**Who needs it and why**
- We take down walls, slabs and furnace linings inside standing buildings, and build our own field equipment. Hand breakers wear out crews and put them under falling material.
- We need a tracked demolition robot without a cab, worked by one person with a radio console from a safe distance.

**Goals**
- Reach 4.0 m out from the slewing centre and 4.0 m up from the floor.
- Work all round without moving the tracks, and thread the arm past beams and pipes that stay.
- Carry 270 kg at the tool mount: a breaker of 180 kg and 90 kg more. Press the chisel on with 4,000 N.
- Drive at 2 km/h and climb a 20° ramp.
- Work braced on floors with 200 mm steps from front to rear and 5° of side slope.

**Must fit**
- Our 400 J breakers: flange 345 × 290 mm, eight M16 screws in two rows 300 mm apart, at 26 and 78 mm either side of the middle; 35 to 65 l/min; up to 1,800 blows a minute. Swapped on site.
- Site sockets: 400 V, 63 A, IEC 60309, five pins. Draw no more than 21 kW.

**Limits**
- 2,500 kg at most.
- Corridors 1,600 mm wide as it stands; openings 1,200 mm wide and 2,000 mm high after parts are taken off with hand tools.
- Dust, spray and falling rubble, -10 to 40 °C.
- Emergency stop to ISO 13850, electrics to EN 60204-1. Lost radio or power must stop and hold everything.

**Volume and cost**
- 30 a year.
- Build cost below EUR 100,000, breaker included.

**Maker**
- Own machining, welding, sheet-metal, paint and electrical shops. Outside suppliers for castings, forgings, mouldings, profile cutting, heat treatment, hydraulics and circuit boards.

# The design

**What the corridor and the breaker fix**

The breaker sets the oil: 65 l/min. The reach sets the loads. With the arm level, 180 kg hangs about 3.8 m from the slewing axis and 90 kg at the chisel's tip, 4.4 m out: (180 × 3.8 + 90 × 4.4) × 9.81 = 10.6 kN m. The boom adds about 7. The openings set the tracks, and the corridor sets the braced stance.

**Bracing: two arms, not four**

Four separate legs could level the machine both ways. They would need twelve valve sections and twelve rotary passages, where one central arm at each end needs ten and eight. Cost decides for two arms, each with a crossbeam and two feet. The price is that nothing levels the machine sideways.

The feet span 1,550 mm and bring the side tipping line from 530 out to about 757 mm. Each comes off with two M12 bolts and one cross bar, leaving 1,060 mm over the tracks. They lie flat as the tracks leave the floor, but lean 20° with the tracks 240 mm up, and more beyond that, and then stand on an edge.

The machine tips most easily with the loaded boom level over the side, on 5° of slope and with the tracks 240 mm up. Load and boom pull out with 17.6 kN m about the slewing axis; motor, counterweight, deck and covers pull back with about 4.9. The centre of mass is about 0.87 m up, so the slope adds 2,570 × 9.81 × 0.87 × sin 5° = 1.9. The weight holds with 2,570 × 9.81 × 0.757 = 19.1, which leaves 4.5 kN m, about half of the 8.6 that the load asks over that edge. Feet spanning 1,446 mm, without the three upper counterweight plates, would leave about 2. If one foot bears all 25.2 kN, it bends at the cross bar with 25.2 × 0.387 = 9.8 kN m on about 110 cm³: 89 MPa, in S355.

**An arm that can choose its path**

Two sections and a tilting tool would reach 4 m, but each chisel position and angle then has practically one arm pose. Beams and pipes call for a choice, so I use three sections of 767, 1,275 and 895 mm. With boom one fully forward and the rest level, they give 440 + 661 + 1,275 + 895 + 1,174 = 4,445 mm.

Cylinder one stands behind the boom and pulls. In front it could push with its full bore, a third more force, but cylinder two needs that side.

**Each joint, need against supply**

All at 180 bar, with 8% lost to friction:

- Boom one, fully forward: needs about 14.7 kN m. The 90/45 cylinder pulls 85.9 kN on 246 mm: 19.4 kN m.
- Boom two, at the end of its stroke: needs about 10.7. An 80 mm bore gives 90.5 kN on 149 mm: 12.4. This is the tightest of the boom's joints.
- Boom three: needs about 5.3; its least lever, 142 mm, gives 11.8.
- Tool tilt: a 70/40 cylinder works two rockers and a link, since a direct cylinder could not swing the tool 140°. I estimate 140 bar in the worst pose.
- Bracing arms: 12.5 kN m on 610 mm lifts 20 kN at each end, against 12.2 kN for half the weight. With the loaded boom out over one end, that end bears 25.2 / 2 + 12.7 / 1.87 = 19.4 kN. I estimate 170 bar, and 200 where the feet scrub on rough concrete.

The relief is at 250 bar. Load-holding valves on the barrels lock the arm if a hose or the power fails.

**Knees that survive hammering**

A plain pin hammers its holes oval. Each pin here ends in cones, and its caps draw slit sleeves up them until pin and welded collar are one. Only greased bronze bushes or a cylinder's own bush turn. Pins are 42CrMo4, induction-hardened and ground: 50 mm at the boom foot, first knee and bracing arms, 40 mm elsewhere.

**Tracks**

A standard 230 × 72 rubber band with 45 links runs on a 13-tooth sprocket. Each 11 cm³ motor with 37:1 gearing gives 1.0 kN m, or 6.7 kN at the band. At the full 2,500 kg the ramp needs 2,500 × 9.81 × sin 20° = 8.4 kN plus about 2.3 for rolling, against 13.4. With a friction of 0.7, a skid turn takes 24.5 × 0.7 × 1,152 / (4 × 830) = 6.0 kN a track, and about 1.1 for rolling: 7.1 kN, or 190 bar. At 235° a second the speed is 2.2 km/h. The overhung drive bends the frame's end, so that plate is 30 mm thick.

**Turning without end**

A swing limited by a hose loop would force the operator to turn back. A ball slewing ring of 540 mm and an eight-passage rotary union remove the limit. On a 5° slope the boom and load ask about 1.5 kN m; the drive gives 3.2. With the machine hoisted and set down on stands, so that nobody works under a hanging load, the union goes in and out through a belly hatch, so the upper machine stays on. Four stands under the tracks, 500 mm high and for 1.5 t each, leave 615 mm below the belly for a union 520 mm long. They belong to the workshop, not to the robot.

**Power from one socket**

A 45 cm³ pump at 1,470 rpm delivers 66 l/min. At 180 bar, 65 l/min takes 19.5 kW, so a power limiter trims the flow for an 18.5 kW motor. That draws about 20.1 kW, and the 24 V supply up to 0.5. A 22 kW motor would pass 21 kW. The motor takes 35 A through a soft starter.

Stop button and receiver contacts run straight to a two-channel safety relay, past the controller. They drop the contactor and valve power, and spring brakes close.

**Plate for thirty a year**

Castings would need patterns for dozens of shapes. I cut plate by laser, S355 but for boom two's S700MC, fold it where needed, and weld closed boxes. Their tops and bottoms stand 8 mm inside the side plates' edges, leaving a ledge for a 6 mm fillet. Pivots are bored in line after welding, and the slewing ring's seats are machined then too. Sprockets and the crossbeams' upright plates are wear steel. The counterweight is seven 50 mm plates on the deck and three more of 235 × 260 mm, 70 kg together, on the shelf beside the cooler. Three M20 rods hold them.

Covers are S235, mostly folded from 3 mm sheet, over a square-tube frame. The sides are hinged doors onto the control box, oil filler and valves.

**Hoses and cables**

Boom hoses run inside the sections, with waves that pay out as the joints fold. The breaker's two end in flat-face couplings on boom three. The control box hangs ahead of the motor in incoming air, and each cable has its own gland.

**Assembly and service**

Welded units are machined, painted and bushed. Then come bracing arms, tracks, slewing ring, deck and union; boom and breaker; counterweight, power unit, tank and cover frame; hoses, cables and covers. The breaker's eight screws go in from its own side, so the linkage stays assembled.

**Check against the brief**

- Reach: met, 4.4 m out and 4.7 m up, with the tracks just off the floor.
- All-round work: met for turning; stability over the side to be tested. Threading past beams: to be tested.
- 270 kg: cylinder force met at the three boom joints by the workings above; tilt, stresses and side stability to be tested.
- 4,000 N feed: to be tested over the whole range. Pushing outward 4.0 m up over the side, it tips the machine back with 4 × 4.0 = 16 kN m. On the slope 18.4 − 4.9 − 1.9 = 11.6 hold it, plus the pull of the raised boom and breaker, less what their height adds to the slope's share; both must be worked out, and the feed limited where the hold falls short.
- Speed: met, 2.2 km/h. Ramp: met for pull; grip and balance to be tested.
- 200 mm steps: met for travel, as the feet go about 360 mm below the tracks; their grip when leaning is to be tested. 5° side slope: met for slewing torque, and for standing still by the tipping sum, with 4.5 kN m to spare; how much of that swinging and hammering use up is to be tested.
- Breaker flange: met, 345 × 290 mm with eight M16 in rows 300 mm apart, 26 and 78 mm off the middle. Flow: met, since even at 250 bar the motor's 18.5 kW gives about 40 l/min. Socket: the 63 A inlet fits. The draw, about 20.6 kW of 21, rests on an assumed motor efficiency of 92%, so the power limiter must be set by the measured draw.
- Mass: 2,480 kg estimated, 2,405 by the parts' volumes and 75 for oil, hoses and cables. That leaves only 20 kg; to be weighed. If the scales show too much, one upper counterweight plate comes off, which saves 23 kg and costs 0.4 kN m of the tipping margin.
- Corridor: met, 1,550 mm. Opening: met in width, 1,060 mm with the feet off; folded height is estimated at 1,430 mm, to be measured.
- Lost radio or power: the relay, load-holding valves and spring brakes are there to stop and hold everything; to be tested. The operator's console isn't in the model yet.
- Dust, spray, rubble, temperature, stop and electrical standards: to be tested.
- Cost: not costed; parts and hours are to be priced against the EUR 100,000 before release. Cut plate, two bracing arms, few cylinder bores and no angle sensors on the boom serve it.

Weak spots: at full relief I estimate 325 MPa at boom two's edge. S355 would be close to yield there, so boom two's sides, back and belly are of S700MC: the usual 1.5 against yield asks for 325 × 1.5 = 488 MPa, against 680 at these thicknesses. Its welds gain nothing against fatigue, which must be judged from strain gauges. The track frame's end needs gauges too. When skid-turning with the boom out at the full 2,500 kg, a 20 mm plate would see 330 × 2,500 / 2,200 = 375 MPa, past yield. At 30 mm, thickened inward to clear the sprocket, I estimate 375 × (20 / 30)² = 167 MPa. Boom one's toe passes a raised bracing arm's guard by only about 9 mm. That stays open: play and bending must be summed, and the toe trimmed or the guard lowered if they use it up. Without angle sensors, the operator's eye places the boom. Nothing yet keeps the loaded boom from swinging over the side on the tracks alone, where 25.2 × 0.530 − 12.7 leaves only 0.7 kN m on a level floor; an interlock must be added.

design.py (build123d, millimetres) builds the pieces and their assembly, and ends with product, the parts list, where each made piece names the folder of its shop programs. Its other words: bodies: what moves as one, the first standing still; joins: how the copies of a body hold; joints: a tree, each at 0 in the pose drawn; stops: copies that meet at the end of a range; loops: pins that close a linkage; couples: gears, screws, belts and cables; springs: their two ends; cables: drawn only; order: each copy with the way it comes from, and how far; show: about six seconds of the product at work; yearly: how many are made in a year; spec: the ratings, loads, sizes and flows of such a product; drives: what moves each axis; tools: tool points with their payload. Part 1 of 5:

FILE: design.py
"""Tracked remote demolition robot: x forward, z up, the origin on the floor under the slew axis."""

import math
from collections import namedtuple

from build123d import *


# ---------------------------------------------------------------- Sizes

# Plate and screws
BEND_R = {3: 5, 4: 8, 5: 10, 6: 14, 8: 18, 10: 24, 12: 30}  # inside bend radius for each thickness
WELD_GAP = 0.4  # a cut hole over the collar or boss that is welded into it
CLEAR = {3: 3.4, 4: 4.5, 5: 5.5, 6: 6.6, 8: 9, 10: 11, 12: 13.5, 16: 17.5, 20: 22}  # ISO 273 holes
PITCH = {3: 0.5, 4: 0.7, 5: 0.8, 6: 1, 8: 1.25, 10: 1.5, 12: 1.75, 16: 2, 20: 2.5}
HEAD_D = {3: 5.5, 4: 7, 5: 8.5, 6: 10, 8: 13, 10: 16, 12: 18, 16: 24, 20: 30}  # ISO 4762 heads, ISO 4017 flats
SUNK_HEAD = 2.24  # ISO 10642 head, in thread diameters
WASHERS = {"Lock washer M6": (6.4, 11, 0.7), "Roller washer": (CLEAR[10], 30, 8), "Washer M16": (17, 30, 3)}  # bore, outside, thickness
LEAD_IN, TAP_RUN = 1, 5  # the second: how far a blind hole goes on under its thread
SCREW_PAD = (24, 20, 10)  # welded on where a wall is too thin for an M6 thread

# Pivots: an expanding pin in two flanged bushes or a cylinder's eye. Its ends are cones, and each cap draws a slit sleeve up one of them
# until pin, sleeve and welded collar are wedged into one, without play. Only the greased bushes turn and wear.
PIN, BIG_PIN, FOOT_BAR = 40, 50, 30
PRESS = {PIN: 0.08, BIG_PIN: 0.09}  # a bush in its boss, a sleeve in its collar
PLAY = 0.15  # off the pin: pressing closes a bush by up to 0.07, and the rest is its running clearance
TAPER, SLEEVE_TIP, SLEEVE_SLIT = 10, 1, 3  # degrees a side, the wall at the thin end, the slit's width
DRAW = 2  # a sleeve stands out of its collar, and the pin ends short in it, so far: the cap bears on the sleeve alone
BUSH = {PIN: (48, 40, 60), BIG_PIN: (60, 45, 72)}  # outside, length, flange
BUSH_FLANGE, DUST_RING = 2.5, 3.5  # an O-ring round the flange keeps dust out
FORK_GAP = BUSH_FLANGE + 0.5
HUB_D = {PIN: 70, BIG_PIN: 85}  # collars and bosses
COLLAR_L = 20
CAP_D, CAP_T = {FOOT_BAR: 40, PIN: 58, BIG_PIN: 70}, 9
PIN_THREAD, PIN_THREAD_L = 10, 25

# Tracks: rubber band 230 x 72 x 45
TRACK_Y, WHEEL_Z = 415, 420
BAND_W, BAND_PITCH, BAND_LINKS, SPROCKET_TEETH = 230, 72, 45, 13
WHEEL_X = (BAND_LINKS - SPROCKET_TEETH) * BAND_PITCH / 4
WHEEL_R, WHEEL_T, TOOTH_R = 144, 25, 158
BAND_T, TREAD_H = 20, 14
GUIDE_LUG = (16, 34, 22)  # from, to across the band, height
FRAME_T, FRAME_IN = 8, 79  # thickness, half the inside width
FRAME_OUT = FRAME_IN + FRAME_T
FRAME_REAR, FRAME_FRONT, FRAME_TOP, FRAME_BOTTOM = -640, 377, 110, -120  # heights from the wheels' axis
FRAME_END_T, FRAME_END_H, SKID = 30, 235, (10, 5)  # the end plate carries the overhung drive in bending
LUG_WAY = (42, -90)  # in the frame's end, for the guide lugs: half the width, the lower notch's top
TRACK_SLIDE = (520, 60, 20, 4)  # length, ramps, thickness, how far the band sags before it bears
ROLLER_X, ROLLER_R = (-310, 0, 310), 45
ROLLER_Z, ROLLER_WAIST_R = ROLLER_R - WHEEL_R, ROLLER_R - GUIDE_LUG[2] - 2
ROLLER_SHAFT, ROLLER_FLATS, ROLLER_SEAL = 28, 20, (50, 12)  # the shaft's flats stand in notches of the frame; a seal's collar: diameter, length
HATCH_X, HATCH_HOLE, HATCH_SCREWS = 320, 90, 124
HOSE_HOLE_X, HOSE_WAY, DRIVE_PORT_PITCH = 120, (84, 34), 24  # the way is high enough for three hoses, and wide enough for their nuts
DRIVE_PLATE_Y, DRIVE_PLATE_T, DRIVE_PLATE_R = -60, 15, 123  # across, from the band's middle, outward
DRIVE_RIM_Y, DRIVE_RIM_T = -120, 5
DRIVE_MOTOR_D, DRIVE_HUB_D, DRIVE_FLANGE_D, DRIVE_HUB_Y = 140, 155, 200, 68
DRIVE_BOLTS, SPROCKET_BOLTS, DRIVE_COVER_SCREWS = 172, 180, [(111, 0), (-135, 100), (-135, -100)]
YOKE_T, YOKE_H, YOKE_L, RECOIL = 15, 80, 156, 30
IDLER_HUB, IDLER_SHAFT, IDLER_SQUARE, IDLER_SEAL, IDLER_THREAD = 78, 40, 30, (64, 12), 20  # the shaft's square ends lie in the yoke's forks
GUIDE_BAR = (265, 24, 12)
SPRING_X, SPRING_L, SPRING_D, SPRING_WIRE = 137, 180, 80, 16  # from the yoke's face
TENSIONER_FLANGE_T, TENSIONER_SCREWS = 12, 104
TENSIONER_X = -WHEEL_X + YOKE_L + YOKE_T
BULKHEAD_X = TENSIONER_X + SPRING_X + SPRING_L + TENSIONER_FLANGE_T

# Chassis
CHASSIS_T, CHASSIS_X, CHASSIS_BOTTOM, CHASSIS_TOP = 12, 260, 360, 500
CHASSIS_Y = TRACK_Y - FRAME_OUT
CHASSIS_IN_H = CHASSIS_TOP - CHASSIS_BOTTOM - 2 * CHASSIS_T
BELLY_HOLE, BELLY_HATCH, BELLY_SCREWS = (300, 160), (360, 200), (334, 130)  # the rotary union goes in and out through it
PEDESTAL_R, PEDESTAL_T, RING_Z, PEDESTAL_ARC = 235, 10, 695, 359.8  # the rest of the turn is the seam's root gap
SEAT_T, SEAT_STOCK, SEAT_BORE, SEAT_LIP, SEAT_DRAINS = 23, 25, 250, 326, 290  # faced after welding, as far as its lip
PEDESTAL_TOP = RING_Z - SEAT_T
CHASSIS_DRAIN, CHASSIS_DRAINS = 20, [(0, -200), (0, 200)]  # from the pedestal through the belly
LUG_T, LASHING_EYE, LASHING_RING = 15, (260, 585, 45), (70, 8)  # the eye's place and diameter; its ring's diameter and thickness

# Stabilizers, in the side view (x, z)
ARM_PIVOT = (325, 410)
ARM_CYLINDER_PIN, ARM_ROD_PIN = (345, 585), (770, 250)
ARM_CORNERS = [(720, 100), (805, 305), (585, 330)]  # elbow, brow, waist
ARM_IN, ARM_T, ARM_WALL = 78, 8, 8
ARM_OUT = ARM_IN + ARM_T
LUG_IN = ARM_OUT + FORK_GAP
ARM_RANGE = (-12, 46)
BEAM_X, BEAM_LEAN = 935, 20  # the feet's front edge on the floor
BEAM_T, BEAM_FLOOR_T, BEAM_FLOOR, BEAM_TOP, BEAM_HALF = 15, 12, 55, 165, 290
FOOT_W, FOOT_H, FOOT_T, SOLE_T = 120, 128, 6, 12
FOOT_RIB, HEEL_WEB_L = (12, 95), 72  # the rib inside, under the bar: thickness, depth
BEAM_IN = FOOT_W / 2 + 0.5
FOOT_HEEL, FOOT_SLOPE, FOOT_L, FOOT_SOLE = (245, 205), 17.5, 550, 495
FOOT_BAR_Y, FOOT_SCREWS = 370, [(250, -28), (250, 28)]  # screws
GUARD_T = 4
OUTER_GUARD = (120, 180, 295, 66, 58, -44)  # joggle from, to, length, half the inside width, top, bottom
INNER_GUARD = (12, 300, 58, 51, -40)  # from, to behind the rod's pin, half the inside width, top, bottom
OUTER_GUARD_SCREWS, INNER_GUARD_SCREWS = [(70, -25), (70, 25)], [(-24, -25), (-24, 25)]

# Slew gear
RING_D, RACE_D, RING_H, RING_STEP, RING_LIFT = 540, 440, 50, 20, 8  # the outer ring begins that far over the inner one's seat
RING_BOLTS, INNER_BOLT_D, OUTER_BOLT_D = 18, 395, 505
RING_RECESS, RING_FIT = (420, 2), 0.1  # the outer ring's seat and pilot in the deck: inner diameter, depth; play
GEAR_HATCH_AT, GEAR_GREASE_AT, GREASE_NIPPLE_AT = (172, -65), (-120, -120), (-120, -330)  # the first is a radius and an angle
MODULE, RING_TEETH, PINION_TEETH = 5, 68, 13
PINION_X = -MODULE * (RING_TEETH - PINION_TEETH) / 2
SLEW_PILOT, SLEW_FLANGE, SLEW_BOLTS = 100, 166, 144
UNION_D, UNION_BOLTS, UNION_HEAD, UNION_FLATS, UNION_TOP, UNION_BOTTOM = 110, 140, 100, 90, 870, 380
UNION_FLANGE, UNION_FLOAT = (124, 14), 4  # the square flange and its thickness; the room round the spindle in the deck
UNION_ARM_Z, UNION_FORK_X, UNION_FORK, UNION_FORK_PLAY = 812, 85, (70, 45, 10), 1  # the torque arm's height; the fork's place, width, height and thickness
ShoulderScrew = namedtuple("ShoulderScrew", "d length thread reach head top key")  # ISO 7379
TORQUE_ARM, DOOR_PIN = ShoulderScrew(20, 60, 16, 22, 30, 14, 10), ShoulderScrew(10, 16, 8, 13, 16, 7, 5)

# Body and covers
DECK_Z, DECK_T = RING_Z + RING_H + RING_STEP, 25
DECK_TOP, RING_TOP = DECK_Z + DECK_T, DECK_Z + RING_RECESS[1]
COVER_T, SEAM, DOOR_GAP, TAIL_TOP_T = 3, 0.5, 2, 10
BODY_Y, BODY_TOP, SLOT_Y, SLOT_X = 400, 1570, 120, -190
REAR_SEAM_X, REAR_SEAM_Z = -740, 1180
BROW_X, NOSE_SEAM_Z, CHEEK_Z, NOSE_Z, NOSE_Y = 150, 1020, 945, 875, 250
FRONT_SLOPE = 60  # of the covers' front, from level
NOSE_SEAM_X, NOSE_SIDE_X, CHIN_X = 305, 410, 505  # at the deck
TAIL_X, TAIL_Y, TAIL_CORNER = -1080, 250, 135
TAIL_TOP_Z, TAIL_TOP_IN, TAIL_BOTTOM_Z, TAIL_BOTTOM_IN = 1425, 115, 935, 100
ROOF_TAIL = (-900, 180)
LAMP_WINDOW, LAMP_STUDS = (120, 40), 58
COVER_LUG, COVER_LUG_SCREWS = (60, 30, 10), 34
COVER_LUG_X = {"nose": 365, "tail": -790}
TAIL_SCREWS_Y, STRAP, STRAP_Y = (130, 200), (44, 6), (-236, 230)  # the strap behind the tail's seam: height and thickness, ends
TUBE, TUBE_WALL = 30, 3  # cover frame
REAR_POST_X, BOX_POST_X, FRONT_POST_X, POST_Y = -680, -425, 130, 380
CROSS_RAIL_X, SPINE_END, BROW_RAIL_Y = (REAR_POST_X, -290), -950, 220
POST_FOOT, POST_FOOT_SCREWS = (90, 32, 8), (34, 60)
STAY_T, STAY_Z = 8, (860, 1340)  # from the right cheek up to the front post, against the control box's sway: the heights of its lugs
ROOF_TAB, TAIL_TAB_X = (70, 28, 6), -925
ROOF_TABS = [(CROSS_RAIL_X[0], 60), (CROSS_RAIL_X[0], 290), (CROSS_RAIL_X[1], 60), (FRONT_POST_X, 290)]  # each behind a rail

# Each side cover is a door on two upright pins behind the rear post, held shut by two index plungers: one under the deck, one in reach through the boom's slot
DOOR_SWING, HINGE_Z, HINGE_T, HINGE_PLAY = 90, (825, 1385), 15, 0.2
HINGE_EYE, HINGE_HEEL = 13, 25  # the post's lug round the pin; the door's lug behind the pin, which meets the post when the door stands open
HINGE_REACH = HINGE_EYE + 3  # from the pin to the post
HINGE_X, HINGE_Y = REAR_POST_X - TUBE / 2 - HINGE_REACH, BODY_Y - COVER_T - HINGE_EYE - 1
DOOR_SHUT = -round(math.degrees(SEAM / (NOSE_SEAM_X - HINGE_X)), 3)  # pushed on into its pads, the door meets the deck's edge
DOOR_NOTCH = (-746, -700, 350)  # in the deck, for the door's rear edge: from, to, inner side
DOOR_PAD, DOOR_PADS = (20, 40, 3), [(FRONT_POST_X, 850), (FRONT_POST_X, 1400), (BOX_POST_X, BODY_TOP - COVER_T - TUBE / 2)]  # foam, squeezed by a third
LATCH_AT, LATCH_Z, LATCH_BRACKET_T, LATCH_LUG, LATCH_GAP = (185, 330), (DECK_Z, 1390), 10, (40, 8), 1
LATCH_D, LATCH_PITCH, LATCH_THREAD, LATCH_HEX, LATCH_PIN, LATCH_TRAVEL, LATCH_KNOB = 16, 1.5, 26, (19, 8), 8, 8, (31, 29)

# Under the covers
BALLAST_T, BALLAST_PLATES, BALLAST_FRONT, BALLAST_BOLTS, BALLAST_ROD_L = 50, 7, -705, [(-930, 70), (-850, 290), (-760, 150)], 420
BALLAST_Y = (27, 355)
TOP_BALLAST, TOP_BALLAST_PLATES = ((-940, BALLAST_FRONT), (95, BALLAST_Y[1])), 3  # on the shelf beside the cooler, held by all rods but the first
LONG_ROD_L = BALLAST_ROD_L + TOP_BALLAST_PLATES * BALLAST_T
MOTOR_AT = (-345, -170, 1020)  # the middle of its flange: IEC 180M B35. It has 15 and more all round to sway on its mounts
MOTOR_H, MOTOR_D, MOTOR_L, MOTOR_COWL = 180, 356, 560, 130
MOTOR_FLANGE, MOTOR_SPIGOT, MOTOR_BOLTS, MOTOR_SHAFT, MOTOR_SHAFT_L = 350, 250, 300, 48, 110
MOTOR_FLANGE_T, MOTOR_FLANGE_HOLE, BELL_FLANGE_T = 18, 18.5, 16  # FF300, IEC 60072-1: plain holes
MOTOR_FEET = [(y, -z) for y in (-139.5, 139.5) for z in (121, 362)]
MOUNT_D, MOUNT_H = 75, 50
BELL_L, PUMP_PILOT, PUMP_BOLTS, PUMP_SHAFT, PUMP_L = 165, 101.6, 146, 25, 230  # SAE B, two bolts
COUPLING = (55, 160, 95, 80)  # from, to, diameter, set screw
PUMP_DRAIN = (92, 90, 26)  # the case drain's elbow: its mouth from the flange, its height over the axis, diameter
TANK_X, TANK_Y, TANK_Z, TANK_T, TANK_LID_T = (-690, -75), (115, 360), (810, 1200), 3, 6
TANK_BAR_X, TANK_BAR_Y, TANK_BAR_W = (-600, -320), (150, 325), 40  # the second: their bolts
TANK_RIM, TANK_GASKET = (24, 10), (2, 1.7)  # width, thickness; the gasket as cut and as squeezed
TANK_LID_Z = TANK_Z[1] + TANK_RIM[1] + TANK_GASKET[1]
TANK_TOP = TANK_LID_Z + TANK_LID_T
LID_BOLT_PITCH, FACING = 118, 1  # faces that a seal lies on are milled after welding
FILTER_AT, FILLER_AT, LEVEL_AT, SUCTION_AT = (-150, 245), (-600, 270), (-480, 190), (-262, 870)
FILTER_HOLE, FILTER_SCREWS, FILTER_PAD_T = 66, 92, 11
SUCTION_BORE, SUCTION_SCREWS, SUCTION_PAD, SUCTION_END = 32, (58.7, 30.2), (84, 70, 14), (14, 55)  # SAE flange 1 1/4, ISO 6162-1; the hose end's flange and length
TANK_BOSS, PORT_THREAD = (40, 14), 20  # ports M20 x 1.5, ISO 9974
DRAIN_FITTINGS = {"Drain fitting": (6, 18, 30), "Pump drain fitting": (12, 24, 45)}  # bore, ferrule, length
PUMP_DRAIN_AT, MOTOR_DRAIN_AT, DRAIN_PLUG_AT = (-182, MOTOR_AT[2] + PUMP_DRAIN[1]), (150, 845), (-470, 240)  # in the inner side, the front and the bottom
VALVE_X, VALVE_Y, VALVE_Z, VALVE_SECTIONS, VALVE_PITCH, VALVE_END = -15, (200, 290), (850, 1060), 10, 32, 30
VALVE_PORT_Z, VALVE_BRACKET_T = (875, 920), 8
VALVE_L = VALVE_SECTIONS * VALVE_PITCH
VALVE_SCREWS = [(x, z) for x in (VALVE_X - VALVE_END / 2, VALVE_X + VALVE_L + VALVE_END / 2) for z in (890, 1030)]
VALVE_GUSSET, VALVE_GUSSET_X = (85, 260), (0, 282)  # foot and height; places
SHELF_Z, SHELF_T = DECK_TOP + BALLAST_PLATES * BALLAST_T, 15
CABLE_ARM, CABLE_EYE = (-1125, BALLAST_BOLTS[0][1], 45), 36  # the shelf runs out through the tail to an eye, where the trailing lead's stocking grip is shackled in
COOLER_Y, COOLER, COOLER_SEAL = -70, (64, 320, 260), (12, 10, 7)  # the seal's width, and its thickness as cut and as squeezed
COOLER_X = TAIL_X + COVER_T + STRAP[1] + COOLER_SEAL[2] + COOLER[0] / 2
OUTLET, OUTLET_RIM = (264, 222), 16  # the cooler's window in the tail; the strap's frame above it
OUTLET_AT = (COOLER_Y, REAR_SEAM_Z + OUTLET[1] / 2)
GRILLE, GRILLE_SCREWS, GRILLE_SLOTS = (324, 254), (296, 184), (2, 15, 129)  # the last: columns, rows, length
AIR_SLOT, AIR_PITCH, INTAKE_SLOTS = 11.5, 15, (3, 9, 140)
COOLER_PORT_Y, COOLER_PORT_Z = COOLER_Y + 142, (1230, 1375)
COOLER_SCREWS = [(COOLER_X, COOLER_Y + y) for y in (-120, 120)]
INLET_AT, INLET_CASE, INLET_FLANGE, INLET_SCREWS = (168, 1310), (106, 170, 110), (134, 198, 8), (120, 184)  # IEC 60309, 63 A
INLET_PINS, MAIN_SWITCH = -40, 48  # up from the middle of their case
STOP_Y, RESET_Y, BEACON_Y, BUTTON_DOWN, STOP_HOLE = -70, 10, -170, 15, 22.3  # on the tail's leaning face, clear of the lead
HOOTER_AT, HOOTER = (-1020, 112), (90, 45)  # the horn hangs under the shelf, over the intake: place; diameter and height
RECEIVER_Y, RECEIVER_SCREWS, AERIAL_HOLE = 120, 90, 16
BOX_X = (BOX_POST_X + FRONT_POST_X) / 2  # ahead of the motor, in the air that the cooler draws in through the boom's slot
BOX_L, BOX_H, BOX_D, BOX_T = FRONT_POST_X - BOX_POST_X - TUBE, 300, 190, 3
LID_GASKET, LID_GAP = (10, 6), 4  # the lid is screwed down on pads, which leave the foam squeezed by a third
BOX_Y, BOX_Z = -195, 1365  # its back, its middle
LID_SCREWS = [(x, s * (BOX_H + SCREW_PAD[1]) / 2) for x in (-225, -75, 75, 225) for s in (-1, 1)]  # outside the gasket
PANEL_X, PANEL_Y, PANEL_T, PANEL_SCREWS = 250, (-82, 140), 4, [(-180, 125), (230, 125), (-180, -68), (70, -68)]
PANEL_TOP = BOX_T + SCREW_PAD[2] + PANEL_T
MAINS_CABLE, BUS_CABLE, THIN_CABLE, MAINS_CORE, WIRE = 18, 9, 6, 5, 4  # outside diameters
SWITCHGEAR = {  # place, width, height, depth: 15 and more apart and from the end wall, 55 under the top
    "Circuit breaker": (-215, 55, 132, 130), "Main contactor": (-145, 55, 114, 120), "Soft starter": (-75, 55, 125, 120), "Power supply": (-2, 60, 125, 117), "Safety relay": (55, 23, 100, 114)}
SWITCHGEAR_Y, SWITCHGEAR_FOOT = 26, (10, 5)  # each is screwed on from the front, in two notched corners
GLAND_KINDS = {"Mains gland": (32, MAINS_CABLE), "Bus gland": (16, BUS_CABLE), "Signal gland": (16, THIN_CABLE)}  # thread, and the one cable that its seal closes on
MAINS_GLAND_Y, GLAND_X, GLAND_PITCH, GLAND_ROWS = -112, -15, 25, (-100, -124)
SIGNALS = ["stop", "reset", "radio stop", "horn", "beacon", "fan", "left lamp", "sensors", "radio", "valves", "right lamp"]
GLANDS = {"mains": (SWITCHGEAR["Circuit breaker"][0], MAINS_GLAND_Y, "Mains gland"), "motor": (SWITCHGEAR["Soft starter"][0], MAINS_GLAND_Y, "Mains gland"),
          **{name: (GLAND_X + k * GLAND_PITCH, GLAND_ROWS[k % 2], "Bus gland" if name == "valves" else "Signal gland") for k, name in enumerate(SIGNALS)}}
BOX_EARTHS, END_EARTH, LID_EARTH = {"mains": (-166, MAINS_GLAND_Y), "motor": (-124, MAINS_GLAND_Y)}, (-120, 150), (-60, -95)  # in the back, in the rear end, in the lid
POST_EARTH_Z, DECK_EARTH, TAIL_EARTH_Y = 880, (FRONT_POST_X, -290), 215
BOX_FAN_AT, BOX_FAN, BOX_FAN_SCREWS, BOX_FAN_LIFT = (150, 98), (80, 25), (71.5, 71.5), 25  # it stirs the sealed box's air along the walls
BOARD, BOARD_T, BOARD_AT, BOARD_HOLE, BOARD_HOLES, BOARD_LIFT = (150, 130), 1.6, (165, -13), 3.2, (140, 120), 10
BOARD_PLUGS = {"valves": (39, -46), "radio": (11, -46), "sensors": (-14, -46), "lamps": (-34, -46), "fan": (-49, -46), "beacon": (-64, -46),
               "horn": (-64, 48), "supply": (-34, 48), "safety": (0, 48), "start": (34, 48)}

# Boom one, in the side view from its foot
BOOM_FOOT = (440, 845)  # near enough to the toe that this swings clear of a raised stabilizer
LIFT_CYLINDER_PIN = (120, 970)
KNEE, HORN, TOE, TOE_R = (60, 765), (-85, 875), (110, -80), 44
BOOM1_IN, BOOM1_T, BOOM1_WALL = 63, 12, 10
BOOM1_OUT = BOOM1_IN + BOOM1_T
BOOM1_FRONT, BOOM1_WAIST, BOOM1_HEEL = [(85, 105), (105, 765)], (-50, 585), (-95, 50)
BOOM1_BACK = [(-64, 660), (-42, 585), (-77, 170)]
CHEEK_IN, CHEEK_T, CHEEK_FRONT = BOOM1_OUT + FORK_GAP, 15, 490
CHEEK_WINDOW_AT, CHEEK_WINDOW = (241, 898), (134, 88)  # for the boom's hoses
CHEEK_BACK = [(20, 945, -150), (-188, 921, -30), (-220, 838, -10), (-340, 838, -60), (-420, 805)]  # across the slew ring, and on under the pump's hose
RIB_BACK = [(20, 945, -150), (-480, 945, -200), (-690, 880)]  # the left cheek goes on as the rib that carries tank and ballast
RIB_WINDOW, RIB_HOLE = (112, 84), (20, 30)  # for the suction hose; place and size of the case drain's hole
BOOM1_RANGE = (-55, 25)

# Boom two and three: u along the section from its pivot, v toward its back
BOOM2_ANGLE, BOOM2_L, BOOM2_RANGE = 60.5, 1275, (-90, 10)
BOOM_IN, BOOM_T, BOOM_WALL = 50, 10, 8
BOOM2_T, BOOM2_WALL, BOOM2_BOX = 12, 10, (105, 1180)  # its box runs on through both joggles
BOOM_OUT = BOOM_IN + BOOM_T
BOOM2_BACK, BOOM2_BELLY, BOOM2_THROAT = 51, -73, -135
BOOM2_JOGGLES = ((125, 190), (1110, 1170))
BOOM2_ROD_PIN, BOOM2_CYLINDER_PIN = (255, -95), (460, -150)
BOOM2_STRAP, STRAP_SCREWS = (590, -85, 28, 8), (10, -30, -70)  # place, lower end, width, thickness
BOOM3_ANGLE, BOOM3_L, BOOM3_RANGE = 59.5, 895, (-82, 23)
HEEL, TILT_CYLINDER_PIN, ROCKER_PIVOT = (160, -215), (-30, 190), (760, 10)
BOOM3_BELLY, BOOM3_BACK = [(225, -135), (305, -70), (790, -45)], [(650, 76), (215, 76), (70, 140)]
TILT_GUARD = (90, 140, 585, 48, 85, -30)  # joggle from, to, length, half the inside width, top, bottom
TILT_GUARD_SCREW, TILT_PORT = 480, (520, 455, 135)  # the second: place of the port, end of the pipe, their turn from the back
TOOL_HOSE_WINDOW = ((372, 20), 100, 60)  # in boom three's left side: place, length, width
COUPLING_AT, COUPLING_W, COUPLING_PITCH, COUPLING_PLATE = (520, 26), -105, 48, (90, 70, 12)  # the tool's quick couplings
BULKHEAD_THREAD, QUICK_COUPLING = 22, (38, 95, 28)  # diameter and length of a coupled pair, length of its stud; ISO 16028 size 12.5
RECESS = 8  # of a box's top and bottom: the ledge for a fillet of 6

# Tool linkage, in boom three's view; the tool's own u runs along the breaker
ROCKER_ROD_PIN, ROCKER_END = (680, 240), (710, 325)
ROCKER_IN, ROCKER_T = BOOM_OUT + FORK_GAP, 15
LINK_IN, LINK_T = 30, 15
TOOL_ANGLE, TOOL_RANGE, TOOL_LINK_PIN = 67.5, (-120, 20), (40, 270)
BRACKET_IN, BRACKET_T, BRACKET_U, BRACKET_PLATE_T = 97, 15, 120, 20
BRACKET_OUT, BRACKET_EYE = BRACKET_IN + BRACKET_T, 47
CAP_ROOM = (CAP_D[PIN] + 2, BRACKET_OUT - CHEEK_IN - COLLAR_L)  # diameter and depth of the counterbore in a tool pin's collar
KEEPER_T, HOOK_SCREWS, KEEPER_SCREWS = 12, [(34, 46), (55, 140)], [(72, 200), (60, 222)]  # screws
BREAKER_V, BREAKER_FLANGE, BREAKER_FLANGE_T = 145, (345, 290), 40
BREAKER_BOLTS = [(v, w) for v in (-150, 150) for w in (-78, -26, 26, 78)]
BREAKER_ROWS = [  # from the flange's face: front, back, half the width
    (40, -130, 145, 105), (55, -115, 135, 90), (350, -100, 95, 90), (360, -95, 92, 90), (375, -82, 88, 90), (400, -74, 80, 90), (430, -70, 72, 90), (432, -70, 72, 85),
    (470, -70, 65, 85), (515, -70, 70, 85), (550, -70, 95, 85), (585, -70, 80, 85), (595, -68, 72, 80), (605, -80, 80, 90), (665, -80, 80, 90), (675, -70, 70, 80)]
BREAKER_CHAMFER, BREAKER_BOSS_H, BREAKER_SINK = 16, 115, (26, 15)  # the last: the screws' counterbores
BREAKER_PORT = (280, -130, 30)  # its two G1/2 elbows, on the left side: mouth, out from the middle, diameter
TOOL_LOOP = (40, 230, 42)  # the breaker's hoses: the straight length at each end, their bow, and its turn from the left toward the back
CHISEL_D, CHISEL_TAIL, CHISEL_CONE, CHISEL_TIP, CHISEL_FLOAT = 65, 440, 930, 1025, 25
TOOL_BUSH, RETAINER_X, RETAINER_D = (600, 715, 90, 105), 545, 30
LINER, PISTON_D, PISTON_STROKE = (70, 400, 96), 70, 60

# Cylinders, built to length, so that the ends of each stroke are the joint's stops. front: from the rear pin to the barrel's end;
# widths are half those of the eyes; the load-holding valve is turned from the back toward +y
Ram = namedtuple("Ram", "bore rod tube front closed stroke base_eye rod_eye valve_at valve_turn")
RAM_NECK, RAM_BASE, RAM_PISTON, RAM_GLAND, RAM_VALVE = 38, 14, 40, 45, (70, 26, 48)
RAM_PORT = (16, 13)  # out from the barrel, to each side
RAMS = {
    "Boom one cylinder": Ram(90, 45, 105, 580, 644, 441, CHEEK_IN - 1, BOOM1_IN - 1, 250, 60),
    "Boom two cylinder": Ram(80, 45, 95, 592, 648, 414, BOOM1_IN - 1, BOOM_IN - 1, 300, 62),
    "Boom three cylinder": Ram(80, 45, 95, 572, 622, 422, BOOM_IN - 1, BOOM_IN - 1, 230, 0),
    "Tilt cylinder": Ram(70, 40, 85, 582, 641, 388, BOOM_IN - 1, ROCKER_IN - 1, 425, 180),
    "Stabilizer cylinder": Ram(80, 45, 95, 356, 405, 166, LUG_IN - 1, ARM_IN - 1, 250, 180),
}
WORK_BAR, PEAK_BAR = 180, 250

# ---------------------------------------------------------------- Ways of drawing

LOW = (Align.CENTER, Align.CENTER, Align.MIN)
HIGH = (Align.CENTER, Align.CENTER, Align.MAX)


def polar(r, angle, about=(0, 0)):
    return (about[0] + r * math.cos(math.radians(angle)), about[1] + r * math.sin(math.radians(angle)))


def circle_of(d, count, start=0):
    return [polar(d / 2, start + k * 360 / count) for k in range(count)]


def grid_of(size):
    return [(x * size[0] / 2, y * size[1] / 2) for x in (-1, 1) for y in (-1, 1)]


def less(a, b):
    return (a[0] - b[0], a[1] - b[1])


def outline(*corners):
    """A face through corners, anticlockwise: (x, y) is sharp, (x, y, r) an eye of radius r about that point, (x, y, -r) a corner rounded by r."""
    spots = [(Vector(c[0], c[1]), c[2] if len(c) > 2 else 0) for c in corners]
    runs = []
    for (a, ra), (b, rb) in zip(spots, spots[1:] + spots[:1]):
        ra, rb, along = max(ra, 0), max(rb, 0), (b - a).normalized()
        lean = (ra - rb) / (b - a).length
        out = along * lean + Vector(along.Y, -along.X) * math.sqrt(1 - lean**2)
        runs.append([a + out * ra, b + out * rb, Vector(-out.Y, out.X)])
    arcs = []
    for (_, r), before, after in zip(spots, runs[-1:] + runs[:-1], runs):
        if r < 0:
            back = -r * math.tan(math.radians(before[2].get_angle(after[2])) / 2)
            before[1], after[0] = before[1] - before[2] * back, after[0] + after[2] * back
        if r:
            arcs.append(Edge.make_tangent_arc(before[1], before[2], after[0]))
    return Face(Wire([Edge.make_line(a, b) for a, b, _ in runs] + arcs))


def strip(path, t):
    """The section of a folded plate: one face follows the path, and the thickness lies to its left."""
    spots = [Vector(*p) for p in path]
    ways = [(b - a).normalized() for a, b in zip(spots, spots[1:])]
    near, far = [], []
    for spot, before, after in zip(spots, ways[:1] + ways, ways + ways[-1:]):
        turn = before.cross(after).Z
        other = spot + Vector(-before.Y - after.Y, before.X + after.X) * (t / (1 + before.dot(after)))
        inside = BEND_R[t] if abs(turn) > 1e-9 else 0
        near.append((spot.X, spot.Y, -(inside + t * (turn > 1e-9))))
        far.append((other.X, other.Y, -(inside + t * (turn < -1e-9))))
    return outline(*near, *far[::-1])


def channel(half, top, bottom, t):
    """The section of an inverted U, by its inside sizes."""
    return strip([(-half, bottom), (-half, top), (half, top), (half, bottom)], t)


def along(a, b, start, end, inset=RECESS):
    """Two points that lie inset to the left of the line from a to b: start past a, and end short of b."""
    a, b = Vector(*a[:2]), Vector(*b[:2])
    way = (b - a).normalized()
    left = Vector(-way.Y, way.X) * inset
    return [tuple(p + left)[:2] for p in (a + way * start, b - way * end)]


def holes(d, *spots):
    with Locations(*spots):
        Circle(d / 2, mode=Mode.SUBTRACT)


def seats(pin, *spots):
    """Holes for welded collars or bosses."""
    holes(HUB_D[pin] + WELD_GAP, *spots)


def slots(length, width, *spots, turn=0):
    with Locations(*spots):
        SlotOverall(length, width, rotation=turn, mode=Mode.SUBTRACT)


def drill(d, depth, *spots, on=Plane.XY):
    """Plain holes that go from a plane against its normal."""
    with Locations(*[on.location * Pos(*spot) for spot in spots]):
        Cylinder(d / 2, depth, align=HIGH, mode=Mode.SUBTRACT)


def rod(d, start, end, *spots, on=Plane.XY, mode=Mode.ADD):
    """Round stock along a plane's normal."""
    with Locations(*[on.location * Pos(*spot, start) for spot in spots or [(0, 0)]]):
        Cylinder(d / 2, end - start, align=LOW, mode=mode)


def block(x, y, z, mode=Mode.ADD):
    with Locations((x[0], y[0], z[0])):
        Box(x[1] - x[0], y[1] - y[0], z[1] - z[0], align=Align.MIN, mode=mode)


def turned(*profile):
    """A piece turned about z from its half section, as (r, z)."""
    with BuildPart() as piece:
        with BuildSketch(Plane.XZ):
            Polygon(*profile, align=None)
        revolve(axis=Axis.Z)
    return piece.part


def plain_plate(length, width, t, bores=(), corner=0):
    """A rectangle about the origin, with holes given as (diameter, places)."""
    with BuildPart() as plate:
        with BuildSketch():
            RectangleRounded(length, width, corner) if corner else Rectangle(length, width)
            for d, spots in bores:
                holes(d, *spots)
        extrude(amount=t)
    return plate.part


def folded_strip(path, t, half, windows=()):
    """A box's top or bottom, folded along a path in the side view. A window is (leg, place along it, length, width)."""
    with BuildPart() as wall:
        extrude(strip(path, t), amount=half, both=True)
        for leg, place, length, width in windows:
            a, b = Vector(*path[leg]), Vector(*path[leg + 1])
            with BuildSketch(Plane(origin=a + (b - a).normalized() * place, x_dir=b - a, z_dir=Vector(0, 0, 1).cross(b - a))):
                SlotOverall(length, width) if length > width else Circle(width / 2)
            extrude(amount=t, mode=Mode.SUBTRACT)
    return wall.part


def joggled(sketch, stations, t):
    """A side plate whose inner face steps in and out through stations, as (u, distance from the middle)."""
    with BuildPart() as plate:
        extrude(sketch, amount=max(w for _, w in stations) + 2 * t, dir=(0, 0, 1))
        extrude(Plane.XZ * strip(stations, t), amount=BODY_Y, both=True, mode=Mode.INTERSECT)
    return plate.part


def other_hand(piece, about=Plane.XY):
    with BuildPart() as mirrored:
        add(mirror(piece, about=about, mode=Mode.PRIVATE))
    return mirrored.part


def facet_plane(corners):
    """The plane of a facet whose corners run anticlockwise seen from outside: x along its first edge, z outward."""
    spots = [Vector(c) for c in corners]
    out = sum((a.cross(b) for a, b in zip(spots, spots[1:] + spots[:1])), Vector())
    return Plane(origin=spots[0], x_dir=spots[1] - spots[0], z_dir=out)


def faceted(facets, bends, t=COVER_T):
    """A cover folded from one blank. facets: corners on its outside; bends: the edges that are folded. Other shared edges are left open for a corner weld."""
    planes, r = [facet_plane(f) for f in facets], BEND_R[t]
    owner = {(a, b): k for k, f in enumerate(facets) for a, b in zip(f, f[1:] + f[:1])}
    folds, walls, roots = {frozenset(b) for b in bends}, [], {}
    for facet, plane in zip(facets, planes):
        edges, lines = list(zip(facet, facet[1:] + facet[:1])), []
        for a, b in edges:
            lean = math.tan(math.radians(plane.z_dir.get_angle(planes[owner[b, a]].z_dir)) / 2) if (b, a) in owner else 0
            way = (Vector(b) - Vector(a)).normalized()
            inset = (r + t) * lean if frozenset((a, b)) in folds else t * lean + SEAM
            lines.append((Vector(a) + plane.z_dir.cross(way) * inset, way))
        corners = [p + u * ((q - p).cross(v).dot(plane.z_dir) / u.cross(v).dot(plane.z_dir)) for (p, u), (q, v) in zip(lines[-1:] + lines[:-1], lines)]
        roots.update(zip(edges, zip(corners, corners[1:] + corners[:1])))
        walls.append(Solid.extrude(Face(Wire.make_polygon(corners)), plane.z_dir * -t))
    for a, b in bends:
        out, beyond = planes[owner[a, b]].z_dir, planes[owner[b, a]].z_dir
        (p, q), way = roots[a, b], (Vector(b) - Vector(a)).normalized()
        end, start = [(s - p).dot(way) for s in roots[b, a]]
        relief = [t / 2 * (sum(corner in fold for fold in folds) > 1) for corner in (a, b)]  # a notch where two bends meet
        first, last = p + way * (max(start, 0) + relief[0]), p + way * (min(end, (q - p).length) - relief[1])
        section = Face(Wire.make_polygon([first, last, last - out * t, first - out * t]))
        walls.append(Solid.revolve(section, out.get_angle(beyond), Axis(p - out * (r + t), out.cross(beyond))))
    with BuildPart() as cover:
        add(walls)
    return cover.part


def gear_outline(teeth, tip, root, thin, start=0):
    """An involute spur outline of 20 degrees, with one tooth on the angle start; thin comes off each tooth's thickness."""
    pitch = MODULE * teeth / 2
    base = pitch * math.cos(math.radians(20))
    involute = lambda r: math.tan(math.acos(base / r)) - math.acos(base / r) if r > base else 0
    half = lambda r: math.degrees((math.pi * MODULE / 2 - thin) / (2 * pitch) + involute(pitch) - involute(r))
    low, edges = max(root, base), []
    for k in range(teeth):
        middle = start + k * 360 / teeth
        for side in (-1, 1):
            edges.append(Edge.make_three_point_arc(*[polar(r, middle + side * half(r)) for r in (low, (low + tip) / 2, tip)]))
            if root < low:
                edges.append(Edge.make_line(polar(root, middle + side * half(low)), polar(low, middle + side * half(low))))
        edges.append(Edge.make_line(polar(tip, middle - half(tip)), polar(tip, middle + half(tip))))
        edges.append(Edge.make_line(polar(root, middle + half(low)), polar(root, middle + 360 / teeth - half(low))))
    return Face(Wire(edges))


# ---------------------------------------------------------------- Skeleton
# A link's frame has x along the link and y toward its back, but boom one's and the arm's have x forward and y up. z runs along the pins, toward the right side.

SIDE = Location(Plane.XZ)
BOOM1 = SIDE * Pos(*BOOM_FOOT)
BOOM2 = BOOM1 * Pos(*KNEE) * Rot(0, 0, BOOM2_ANGLE)
BOOM3 = BOOM2 * Pos(BOOM2_L, 0) * Rot(0, 0, BOOM3_ANGLE - BOOM2_ANGLE)
TOOL = BOOM3 * Pos(BOOM3_L, 0) * Rot(0, 0, TOOL_ANGLE - BOOM3_ANGLE)
BREAKER = TOOL * Pos(BRACKET_U + BRACKET_PLATE_T, BREAKER_V)
COUPLINGS = BOOM3 * Location(Plane(origin=(*COUPLING_AT, COUPLING_W), x_dir=(0, -1, 0), z_dir=(1, 0, 0)))  # between the two, on their plate
ARM = SIDE * Pos(*ARM_PIVOT)
BEAM = Pos(BEAM_X, 0, 0) * Rot(0, BEAM_LEAN, 0) * Location(Plane.YZ) * Pos(0, 0, -FOOT_W / 2)  # x across the machine, z forward
MOTOR = Location(Plane(origin=MOTOR_AT, x_dir=(0, 1, 0), z_dir=(1, 0, 0)))
BOX = Location(Plane(origin=(BOX_X, BOX_Y, BOX_Z), x_dir=(1, 0, 0), z_dir=(0, -1, 0)))


def spot(frame, *point):
    """Where a point of a frame lies in the machine."""
    return tuple((frame * Pos(*point)).position)


def seen_from(frame, other, *point):
    """A point of another frame, in this frame's side view."""
    return spot(frame.inverse() * other, *point)[:2]


def aimed(frame, a, b):
    """The frame that stands at a and points to b, both in a frame's side view."""
    return frame * Pos(*a) * Rot(0, 0, math.degrees(math.atan2(b[1] - a[1], b[0] - a[0])))


LINK_PIN = seen_from(BOOM3, TOOL, *TOOL_LINK_PIN)
LINK, LINK_L = aimed(BOOM3, ROCKER_END, LINK_PIN), math.dist(ROCKER_END, LINK_PIN)

# ---------------------------------------------------------------- Pivots


def cone_r(pin, run):
    """Of the cone in a sleeve, that far from its thin end."""
    return pin / 2 - SLEEVE_TIP - run * math.tan(math.radians(TAPER))


def tapped_pin(half, *rim):
    """rim: its half section from an end's edge inward."""
    core = (PIN_THREAD - PITCH[PIN_THREAD]) / 2
    end = [(0, half - PIN_THREAD_L - TAP_RUN), (core, half - PIN_THREAD_L - TAP_RUN), (core, half - PIN_THREAD_L), (PIN_THREAD / 2, half - PIN_THREAD_L), (PIN_THREAD / 2, half), *rim]
    return turned(*[(x, -y) for x, y in end], *end[::-1])


def pivot_pin(d, inside):
    """For a fork of that half-width."""
    r, tip, half = (d - PLAY) / 2, cone_r(d, COLLAR_L - 2 * DRAW), inside + COLLAR_L - DRAW
    return tapped_pin(half, (tip, half), (r, half - (r - tip) / math.tan(math.radians(TAPER))))


def make_foot_pivot_pin():
    return pivot_pin(BIG_PIN, CHEEK_IN)


def make_arm_pivot_pin():
    return pivot_pin(BIG_PIN, LUG_IN)


def make_short_pin():
    return pivot_pin(PIN, BOOM_IN)


def make_middle_pin():
    return pivot_pin(PIN, ROCKER_IN)


def make_long_pin():
    return pivot_pin(PIN, CHEEK_IN)


def make_lug_pin():
    return pivot_pin(PIN, LUG_IN)


def make_foot_bar():
    r, half = FOOT_BAR / 2, BEAM_IN + BEAM_T
    return tapped_pin(half, (r - LEAD_IN, half), (r, half - LEAD_IN))


def taper_sleeve(pin):
    """From its thin end, as it sits when it is drawn tight."""
    r = (pin + PRESS[pin]) / 2
    with BuildPart() as ring:
        add(turned((cone_r(pin, 0), 0), (r - 0.3, 0), (r, LEAD_IN), (r, COLLAR_L), (cone_r(pin, COLLAR_L), COLLAR_L)))
        block((0, pin), (-SLEEVE_SLIT / 2, SLEEVE_SLIT / 2), (0, COLLAR_L), Mode.SUBTRACT)
    return ring.part


def make_taper_sleeve():
    return taper_sleeve(PIN)


def make_big_taper_sleeve():
    return taper_sleeve(BIG_PIN)


def sleeve(bore, outside, start, end):
    a, b, c = bore / 2, outside / 2, LEAD_IN
    return turned((a + c, start), (b - c, start), (b, start + c), (b, end - c), (b - c, end), (a + c, end), (a, end - c), (a, start + c))


def make_collar():
    return sleeve(PIN, HUB_D[PIN], 0, COLLAR_L)


def make_big_collar():
    return sleeve(BIG_PIN, HUB_D[BIG_PIN], 0, COLLAR_L)


def make_tool_collar():
    """The cap lies in its counterbore, under a hook or keeper."""
    a, b, room, end, c = PIN / 2, HUB_D[PIN] / 2, CAP_ROOM[0] / 2, COLLAR_L + CAP_ROOM[1], LEAD_IN
    return turned((a + c, 0), (b - c, 0), (b, c), (b, end - c), (b - c, end), (room + c, end), (room, end - c), (room, COLLAR_L), (a + c, COLLAR_L), (a, COLLAR_L - c), (a, c))


def boss(pin, half):
    with BuildPart() as tube:
        add(sleeve(BUSH[pin][0], HUB_D[pin], -half, half))
        drill(6, HUB_D[pin] / 2, (0, 0), on=Plane.YZ.offset(HUB_D[pin] / 2))  # M6 grease nipple
    return tube.part


def make_boom_one_boss():
    return boss(BIG_PIN, BOOM1_OUT)


def make_arm_boss():
    return boss(BIG_PIN, ARM_OUT)


def make_short_boss():
    return boss(PIN, BOOM_OUT)


def make_long_boss():
    return boss(PIN, BOOM1_OUT)


def bush(pin):
    """It seats on z = 0; its flange is the thrust shim."""
    outside, length, flange = BUSH[pin]
    a, b, c, end = pin / 2, (outside + PRESS[pin]) / 2, LEAD_IN / 2, BUSH_FLANGE - length
    return turned((a + c, end), (b - c, end), (b, end + 2 * c), (b, 0), (flange / 2, 0), (flange / 2, BUSH_FLANGE), (a + c, BUSH_FLANGE), (a, BUSH_FLANGE - c), (a, end + c))


def make_bush():
    return bush(PIN)


def make_big_bush():
    return bush(BIG_PIN)


def cap(pin):
    r, hole, head = CAP_D[pin] / 2, CLEAR[PIN_THREAD] / 2, SUNK_HEAD * PIN_THREAD / 2
    return turned((hole, 0), (r, 0), (r, CAP_T - 2), (r - 2, CAP_T), (head, CAP_T), (hole, CAP_T - head + hole))


def make_pin_cap():
    return cap(PIN)


def make_big_pin_cap():
    return cap(BIG_PIN)


def make_foot_bar_cap():
    return cap(FOOT_BAR)


# ---------------------------------------------------------------- Track frames: x forward, y up from the wheels' axis, z outward


def frame_side(top):
    """Each roller's shaft stands in a notch, which takes its load and keeps it from turning."""
    with BuildSketch() as notch:
        Circle(ROLLER_SHAFT / 2 + 0.1)
        Rectangle(ROLLER_SHAFT, ROLLER_R, align=(Align.CENTER, Align.MAX))
        Rectangle(ROLLER_FLATS + 0.4, 2 * ROLLER_R, mode=Mode.INTERSECT)
    with BuildSketch() as side:
        Polygon((FRAME_REAR + 50, FRAME_BOTTOM), (FRAME_FRONT, FRAME_BOTTOM), (FRAME_FRONT, top), (FRAME_REAR, top), (FRAME_REAR, FRAME_BOTTOM + 50), align=None)
        with Locations(*[(x, ROLLER_Z) for x in ROLLER_X]):
            add(notch.sketch, mode=Mode.SUBTRACT)
    return side.sketch


def make_right_track_frame():
    """Top and outer side."""
    with BuildPart() as frame:
        with BuildSketch(Plane.ZY.offset(-FRAME_FRONT)):
            add(strip([(-FRAME_OUT, FRAME_TOP - FRAME_T), (FRAME_IN, FRAME_TOP - FRAME_T), (FRAME_IN, FRAME_BOTTOM)], FRAME_T))
        extrude(amount=FRAME_FRONT - FRAME_REAR)
        extrude(frame_side(FRAME_TOP), amount=FRAME_OUT, both=True, mode=Mode.INTERSECT)
        with BuildSketch(Plane.XZ.offset(-FRAME_TOP)):  # the idler's way
            with Locations((FRAME_REAR, 0)):
                RectangleRounded(2 * (WHEEL_R - WHEEL_X - FRAME_REAR + 10), 2 * GUIDE_LUG[1] + 12, 10)
        extrude(amount=FRAME_T, mode=Mode.SUBTRACT)
    return frame.part


def make_frame_wall():
    """The inner side, with hand holes, the hatch's threads and the hoses' hole."""
    with BuildPart() as wall:
        with BuildSketch():
            add(frame_side(FRAME_TOP - FRAME_T))
            holes(HATCH_HOLE, (HATCH_X, 10), (-HATCH_X, 0))
            holes(8, *[(-HATCH_X, y) for y in (-HATCH_SCREWS / 2, HATCH_SCREWS / 2)])
            with Locations((HOSE_HOLE_X, 0)):
                RectangleRounded(130, HOSE_WAY[0], 15, mode=Mode.SUBTRACT)
        extrude(amount=FRAME_T)
    return wall.part


def make_left_track_frame():
    return other_hand(make_right_track_frame())


def make_frame_end():
    """x runs outward. It is notched above and below, where the band's guide lugs pass."""
    h, rim, (lugs, notch) = FRAME_END_H / 2, DRIVE_PLATE_R + DRIVE_RIM_T, LUG_WAY
    with BuildPart() as plate:
        with BuildSketch():
            add(outline((DRIVE_RIM_Y, -rim), (-lugs, -rim), (-lugs, notch, -10), (lugs, notch, -10), (lugs, -h), (FRAME_OUT, -h, -6), (FRAME_OUT, h, -6), (lugs, h),
                        (lugs, FRAME_TOP, -4), (-lugs, FRAME_TOP, -4), (-lugs, rim), (DRIVE_RIM_Y, rim)))
            with Locations((HOSE_WAY[1] / 2 - FRAME_IN, 0)):
                RectangleRounded(*HOSE_WAY[::-1], 8, mode=Mode.SUBTRACT)  # the drive's hoses
        extrude(amount=FRAME_END_T)
    return plate.part

def make_skid_bar():
    """It bridges the rollers' notches, and is hollowed for their washers and a socket."""
    with BuildPart() as bar:
        with BuildSketch():
            with Locations((FRAME_REAR + 60, FRAME_BOTTOM + 1)):
                Rectangle(FRAME_FRONT - FRAME_REAR - 70, SKID[0], align=Align.MIN)
            holes(WASHERS["Roller washer"][1] + 2, *[(x, ROLLER_Z) for x in ROLLER_X])
        extrude(amount=SKID[1])
    return bar.part


def make_roller_washer():
    """Thick enough to bridge a roller's notch under its bolt."""
    bore, outside, t = WASHERS["Roller washer"]
    with BuildPart() as disc:
        with BuildSketch():
            Circle(outside / 2)
            holes(bore, (0, 0))
        extrude(amount=t)
    return disc.part


def make_track_slide():
    """The band's upper run lies on it, between the guide lugs."""
    length, ramp, t, sag = TRACK_SLIDE
    with BuildPart() as slide:
        with BuildSketch():
            add(outline((-length / 2, FRAME_TOP), (length / 2, FRAME_TOP), (length / 2, FRAME_TOP + 10), (length / 2 - ramp, WHEEL_R - sag, -150),
                        (ramp - length / 2, WHEEL_R - sag, -150), (-length / 2, FRAME_TOP + 10)))
        extrude(amount=t)
    return slide.part


def make_bulkhead():
    return plain_plate(2 * FRAME_IN, 130, CHASSIS_T, [(54, [(0, 0)]), (CLEAR[10], circle_of(TENSIONER_SCREWS, 2))])


def make_guide_bar():
    return plain_plate(*GUIDE_BAR)


def make_valve_hatch():
    with BuildPart() as hatch:
        with BuildSketch():
            add(outline((HATCH_SCREWS / 2, 0, 14), (0, 0, HATCH_HOLE / 2 + 8), (-HATCH_SCREWS / 2, 0, 14), (0, 0, HATCH_HOLE / 2 + 8)))
            holes(CLEAR[8], *circle_of(HATCH_SCREWS, 2))
        extrude(amount=GUARD_T)
    return hatch.part


def drive_outline(r):
    back = FRAME_FRONT + FRAME_END_T - WHEEL_X
    return outline((back, -r), (0, 0, r), (back, r))


def make_drive_plate():
    with BuildPart() as plate:
        with BuildSketch():
            add(drive_outline(DRIVE_PLATE_R))
            holes(DRIVE_MOTOR_D + 1, (0, 0))
            holes(CLEAR[12], *circle_of(DRIVE_BOLTS, 8, 22.5))
            holes(8, *DRIVE_COVER_SCREWS)
            with Locations((FRAME_FRONT + FRAME_END_T - WHEEL_X, 0)):
                RectangleRounded(HOSE_WAY[0], HOSE_WAY[0], 12, mode=Mode.SUBTRACT)  # lets the hoses' nuts by
        extrude(amount=DRIVE_PLATE_T)
    return plate.part


def make_drive_rim():
    with BuildPart() as rim:
        with BuildSketch():
            add(drive_outline(DRIVE_PLATE_R + DRIVE_RIM_T))
            add(drive_outline(DRIVE_PLATE_R), mode=Mode.SUBTRACT)
        extrude(amount=DRIVE_PLATE_Y + DRIVE_PLATE_T - DRIVE_RIM_Y)
    return rim.part


def make_drive_cover():
    with BuildPart() as cover:
        with BuildSketch():
            add(drive_outline(DRIVE_PLATE_R + DRIVE_RIM_T))
            holes(CLEAR[8], *DRIVE_COVER_SCREWS)
        extrude(amount=DRIVE_RIM_T)
    return cover.part


def make_sprocket():
    with BuildPart() as wheel:
        with BuildSketch():
            Circle(WHEEL_R)
            with PolarLocations(0, SPROCKET_TEETH, 90):
                add(outline((WHEEL_R - 8, -22), (TOOTH_R, -10, -6), (TOOTH_R, 10, -6), (WHEEL_R - 8, 22)))
            holes(DRIVE_HUB_D + 0.5, (0, 0))
            holes(CLEAR[10], *circle_of(SPROCKET_BOLTS, 8))
        extrude(amount=WHEEL_T)
    return wheel.part


def make_yoke_arm():
    h, fork, root = YOKE_H / 2, IDLER_SQUARE / 2 + 0.2, Plane.ZY.offset(-IDLER_SQUARE / 2)
    with BuildPart() as arm:
        with BuildSketch():
            add(outline((-h - 5, -h, -15), (YOKE_L, -h), (YOKE_L, h), (-h - 5, h, -15), (-h - 5, fork, -3), (IDLER_SQUARE / 2, fork), (IDLER_SQUARE / 2, -fork), (-h - 5, -fork, -3)))
        extrude(amount=YOKE_T)
        drill(8, IDLER_THREAD, (YOKE_T / 2, 0), on=root)
        drill(6.8, IDLER_THREAD + TAP_RUN, (YOKE_T / 2, 0), on=root)
    return arm.part


def make_yoke_plate():
    return plain_plate(2 * (ROCKER_IN + YOKE_T), YOKE_H, YOKE_T, [(10, circle_of(TENSIONER_SCREWS, 2))])


# ---------------------------------------------------------------- Chassis


def make_chassis_top():
    return plain_plate(2 * CHASSIS_X, 2 * CHASSIS_Y, CHASSIS_T, [(UNION_D + 1, [(0, 0)]), (10, circle_of(UNION_BOLTS, 4, 45)), (CHASSIS_DRAIN, CHASSIS_DRAINS)])


def make_chassis_belly():
    with BuildPart() as plate:
        with BuildSketch():
            Rectangle(2 * CHASSIS_X, 2 * CHASSIS_Y)
            RectangleRounded(*BELLY_HOLE, 25, mode=Mode.SUBTRACT)
            holes(8, *grid_of(BELLY_SCREWS))
            holes(CHASSIS_DRAIN, *CHASSIS_DRAINS)
        extrude(amount=CHASSIS_T)
    return plate.part


def make_belly_hatch():
    return plain_plate(*BELLY_HATCH, DRIVE_RIM_T, [(CLEAR[8], grid_of(BELLY_SCREWS))], corner=10)


def make_chassis_wall():
    with BuildPart() as wall:
        with BuildSketch():
            Rectangle(2 * CHASSIS_Y, CHASSIS_IN_H)
            slots(70, 40, (0, 26))  # the stabilizer's hoses
        extrude(amount=CHASSIS_T)
    return wall.part


def make_chassis_web():
    with BuildPart() as web:
        with BuildSketch():
            Rectangle(2 * (CHASSIS_X - CHASSIS_T), CHASSIS_IN_H)
            with Locations((30, -8)):
                RectangleRounded(130, HOSE_WAY[0] - 8, 15, mode=Mode.SUBTRACT)  # the track's hoses
        extrude(amount=CHASSIS_T)
    return web.part


def make_pedestal():
    with BuildPart() as tube:
        with BuildSketch(Plane.XZ):
            with Locations((PEDESTAL_R - PEDESTAL_T, 0)):
                Rectangle(PEDESTAL_T, PEDESTAL_TOP - CHASSIS_TOP, align=Align.MIN)
        revolve(axis=Axis.Z, revolution_arc=PEDESTAL_ARC)
    return tube.part


def make_ring_seat():
    with BuildPart() as seat:
        with BuildSketch():
            Circle(PEDESTAL_R)
            holes(SEAT_BORE, (0, 0))
            holes(16, *circle_of(INNER_BOLT_D, RING_BOLTS))
            holes(CLEAR[6], *circle_of(SEAT_DRAINS, 6))
        extrude(amount=SEAT_STOCK)
        with BuildSketch(Plane.XY.offset(SEAT_T)):
            Circle(PEDESTAL_R)
            holes(SEAT_LIP, (0, 0))
        extrude(amount=SEAT_STOCK - SEAT_T, mode=Mode.SUBTRACT)
    return seat.part


def make_stabilizer_lug():
    root = math.ceil(math.sqrt(PEDESTAL_R**2 - LUG_IN**2) * 10) / 10
    with BuildPart() as lug:
        with BuildSketch():
            add(outline((CHASSIS_X, CHASSIS_BOTTOM), (*ARM_PIVOT, 66), (370, 520, -40), (*ARM_CYLINDER_PIN, 50), (root, PEDESTAL_TOP + 8), (root, CHASSIS_TOP), (CHASSIS_X, CHASSIS_TOP)))
            seats(BIG_PIN, ARM_PIVOT)
            seats(PIN, ARM_CYLINDER_PIN)
            holes(LASHING_EYE[2], LASHING_EYE[:2])
        extrude(amount=LUG_T)
    return lug.part


def make_lashing_ring():
    """It stands round the eye on the lug's outside, and gives the shackle a wider seat."""
    outside, t = LASHING_RING
    with BuildPart() as ring:
        with BuildSketch():
            Circle(outside / 2)
            holes(LASHING_EYE[2], (0, 0))
        extrude(amount=t)
    return ring.part


# ---------------------------------------------------------------- Stabilizers

ARM_ROD, ARM_ELBOW, ARM_BROW, ARM_WAIST = [less(at, ARM_PIVOT) for at in (ARM_ROD_PIN, *ARM_CORNERS)]
ARM_ROOT = HUB_D[BIG_PIN] / 2 + WELD_GAP / 4
FOOT_TOP = Pos(*FOOT_HEEL) * Rot(0, 0, -FOOT_SLOPE)  # x runs down a foot's top
FOOT_BAR_AT = (FOOT_BAR_Y, FOOT_HEEL[1] - (FOOT_BAR_Y - FOOT_HEEL[0]) * math.tan(math.radians(FOOT_SLOPE)) + (FOOT_BAR / 2 + 0.2) / math.cos(math.radians(FOOT_SLOPE)))
FOOT_HEEL_H = (FOOT_HEEL[1] - BEAM_FLOOR) / math.cos(math.radians(FOOT_SLOPE))
FOOT_TIP_H = spot(FOOT_TOP, FOOT_L, 0)[1] / math.cos(math.radians(FOOT_SLOPE))
FOOT_UNDERSIDE = [spot(FOOT_TOP, 0, -FOOT_HEEL_H)[:2], (BEAM_HALF + 4, BEAM_FLOOR), (FOOT_SOLE, 0), spot(FOOT_TOP, FOOT_L, -FOOT_TIP_H)[:2]]


def on_beam(height, gap=WELD_GAP / 4):
    """On the back of the beam, in the arm's side view."""
    return seen_from(ARM, BEAM, 0, height, -BEAM_IN - BEAM_T - gap)


def make_arm_side():
    with BuildPart() as side:
        with BuildSketch():
            add(outline((0, 0, 59), (*ARM_ELBOW, -80), on_beam(BEAM_FLOOR + 3, 0), on_beam(BEAM_TOP, 0), (*ARM_BROW, -10), (*ARM_WAIST, -250)))
            seats(BIG_PIN, (0, 0))
            seats(PIN, ARM_ROD)
        extrude(amount=ARM_T)
    return side.part


def make_arm_belly():
    """With the top it makes the box that takes the twist of one foot: both are welded to the boss and to the beam."""
    return folded_strip([polar(ARM_ROOT + ARM_WALL, 234), (ARM_ELBOW[0] + 3, ARM_ELBOW[1] + RECESS + 2), on_beam(BEAM_FLOOR + 3 + RECESS)], ARM_WALL, ARM_IN)


def make_arm_top():
    return folded_strip([polar(ARM_ROOT, -22), (ARM_ELBOW[0] - 5, ARM_ELBOW[1] + 64), on_beam(BEAM_FLOOR + 54)], ARM_WALL, ARM_IN)
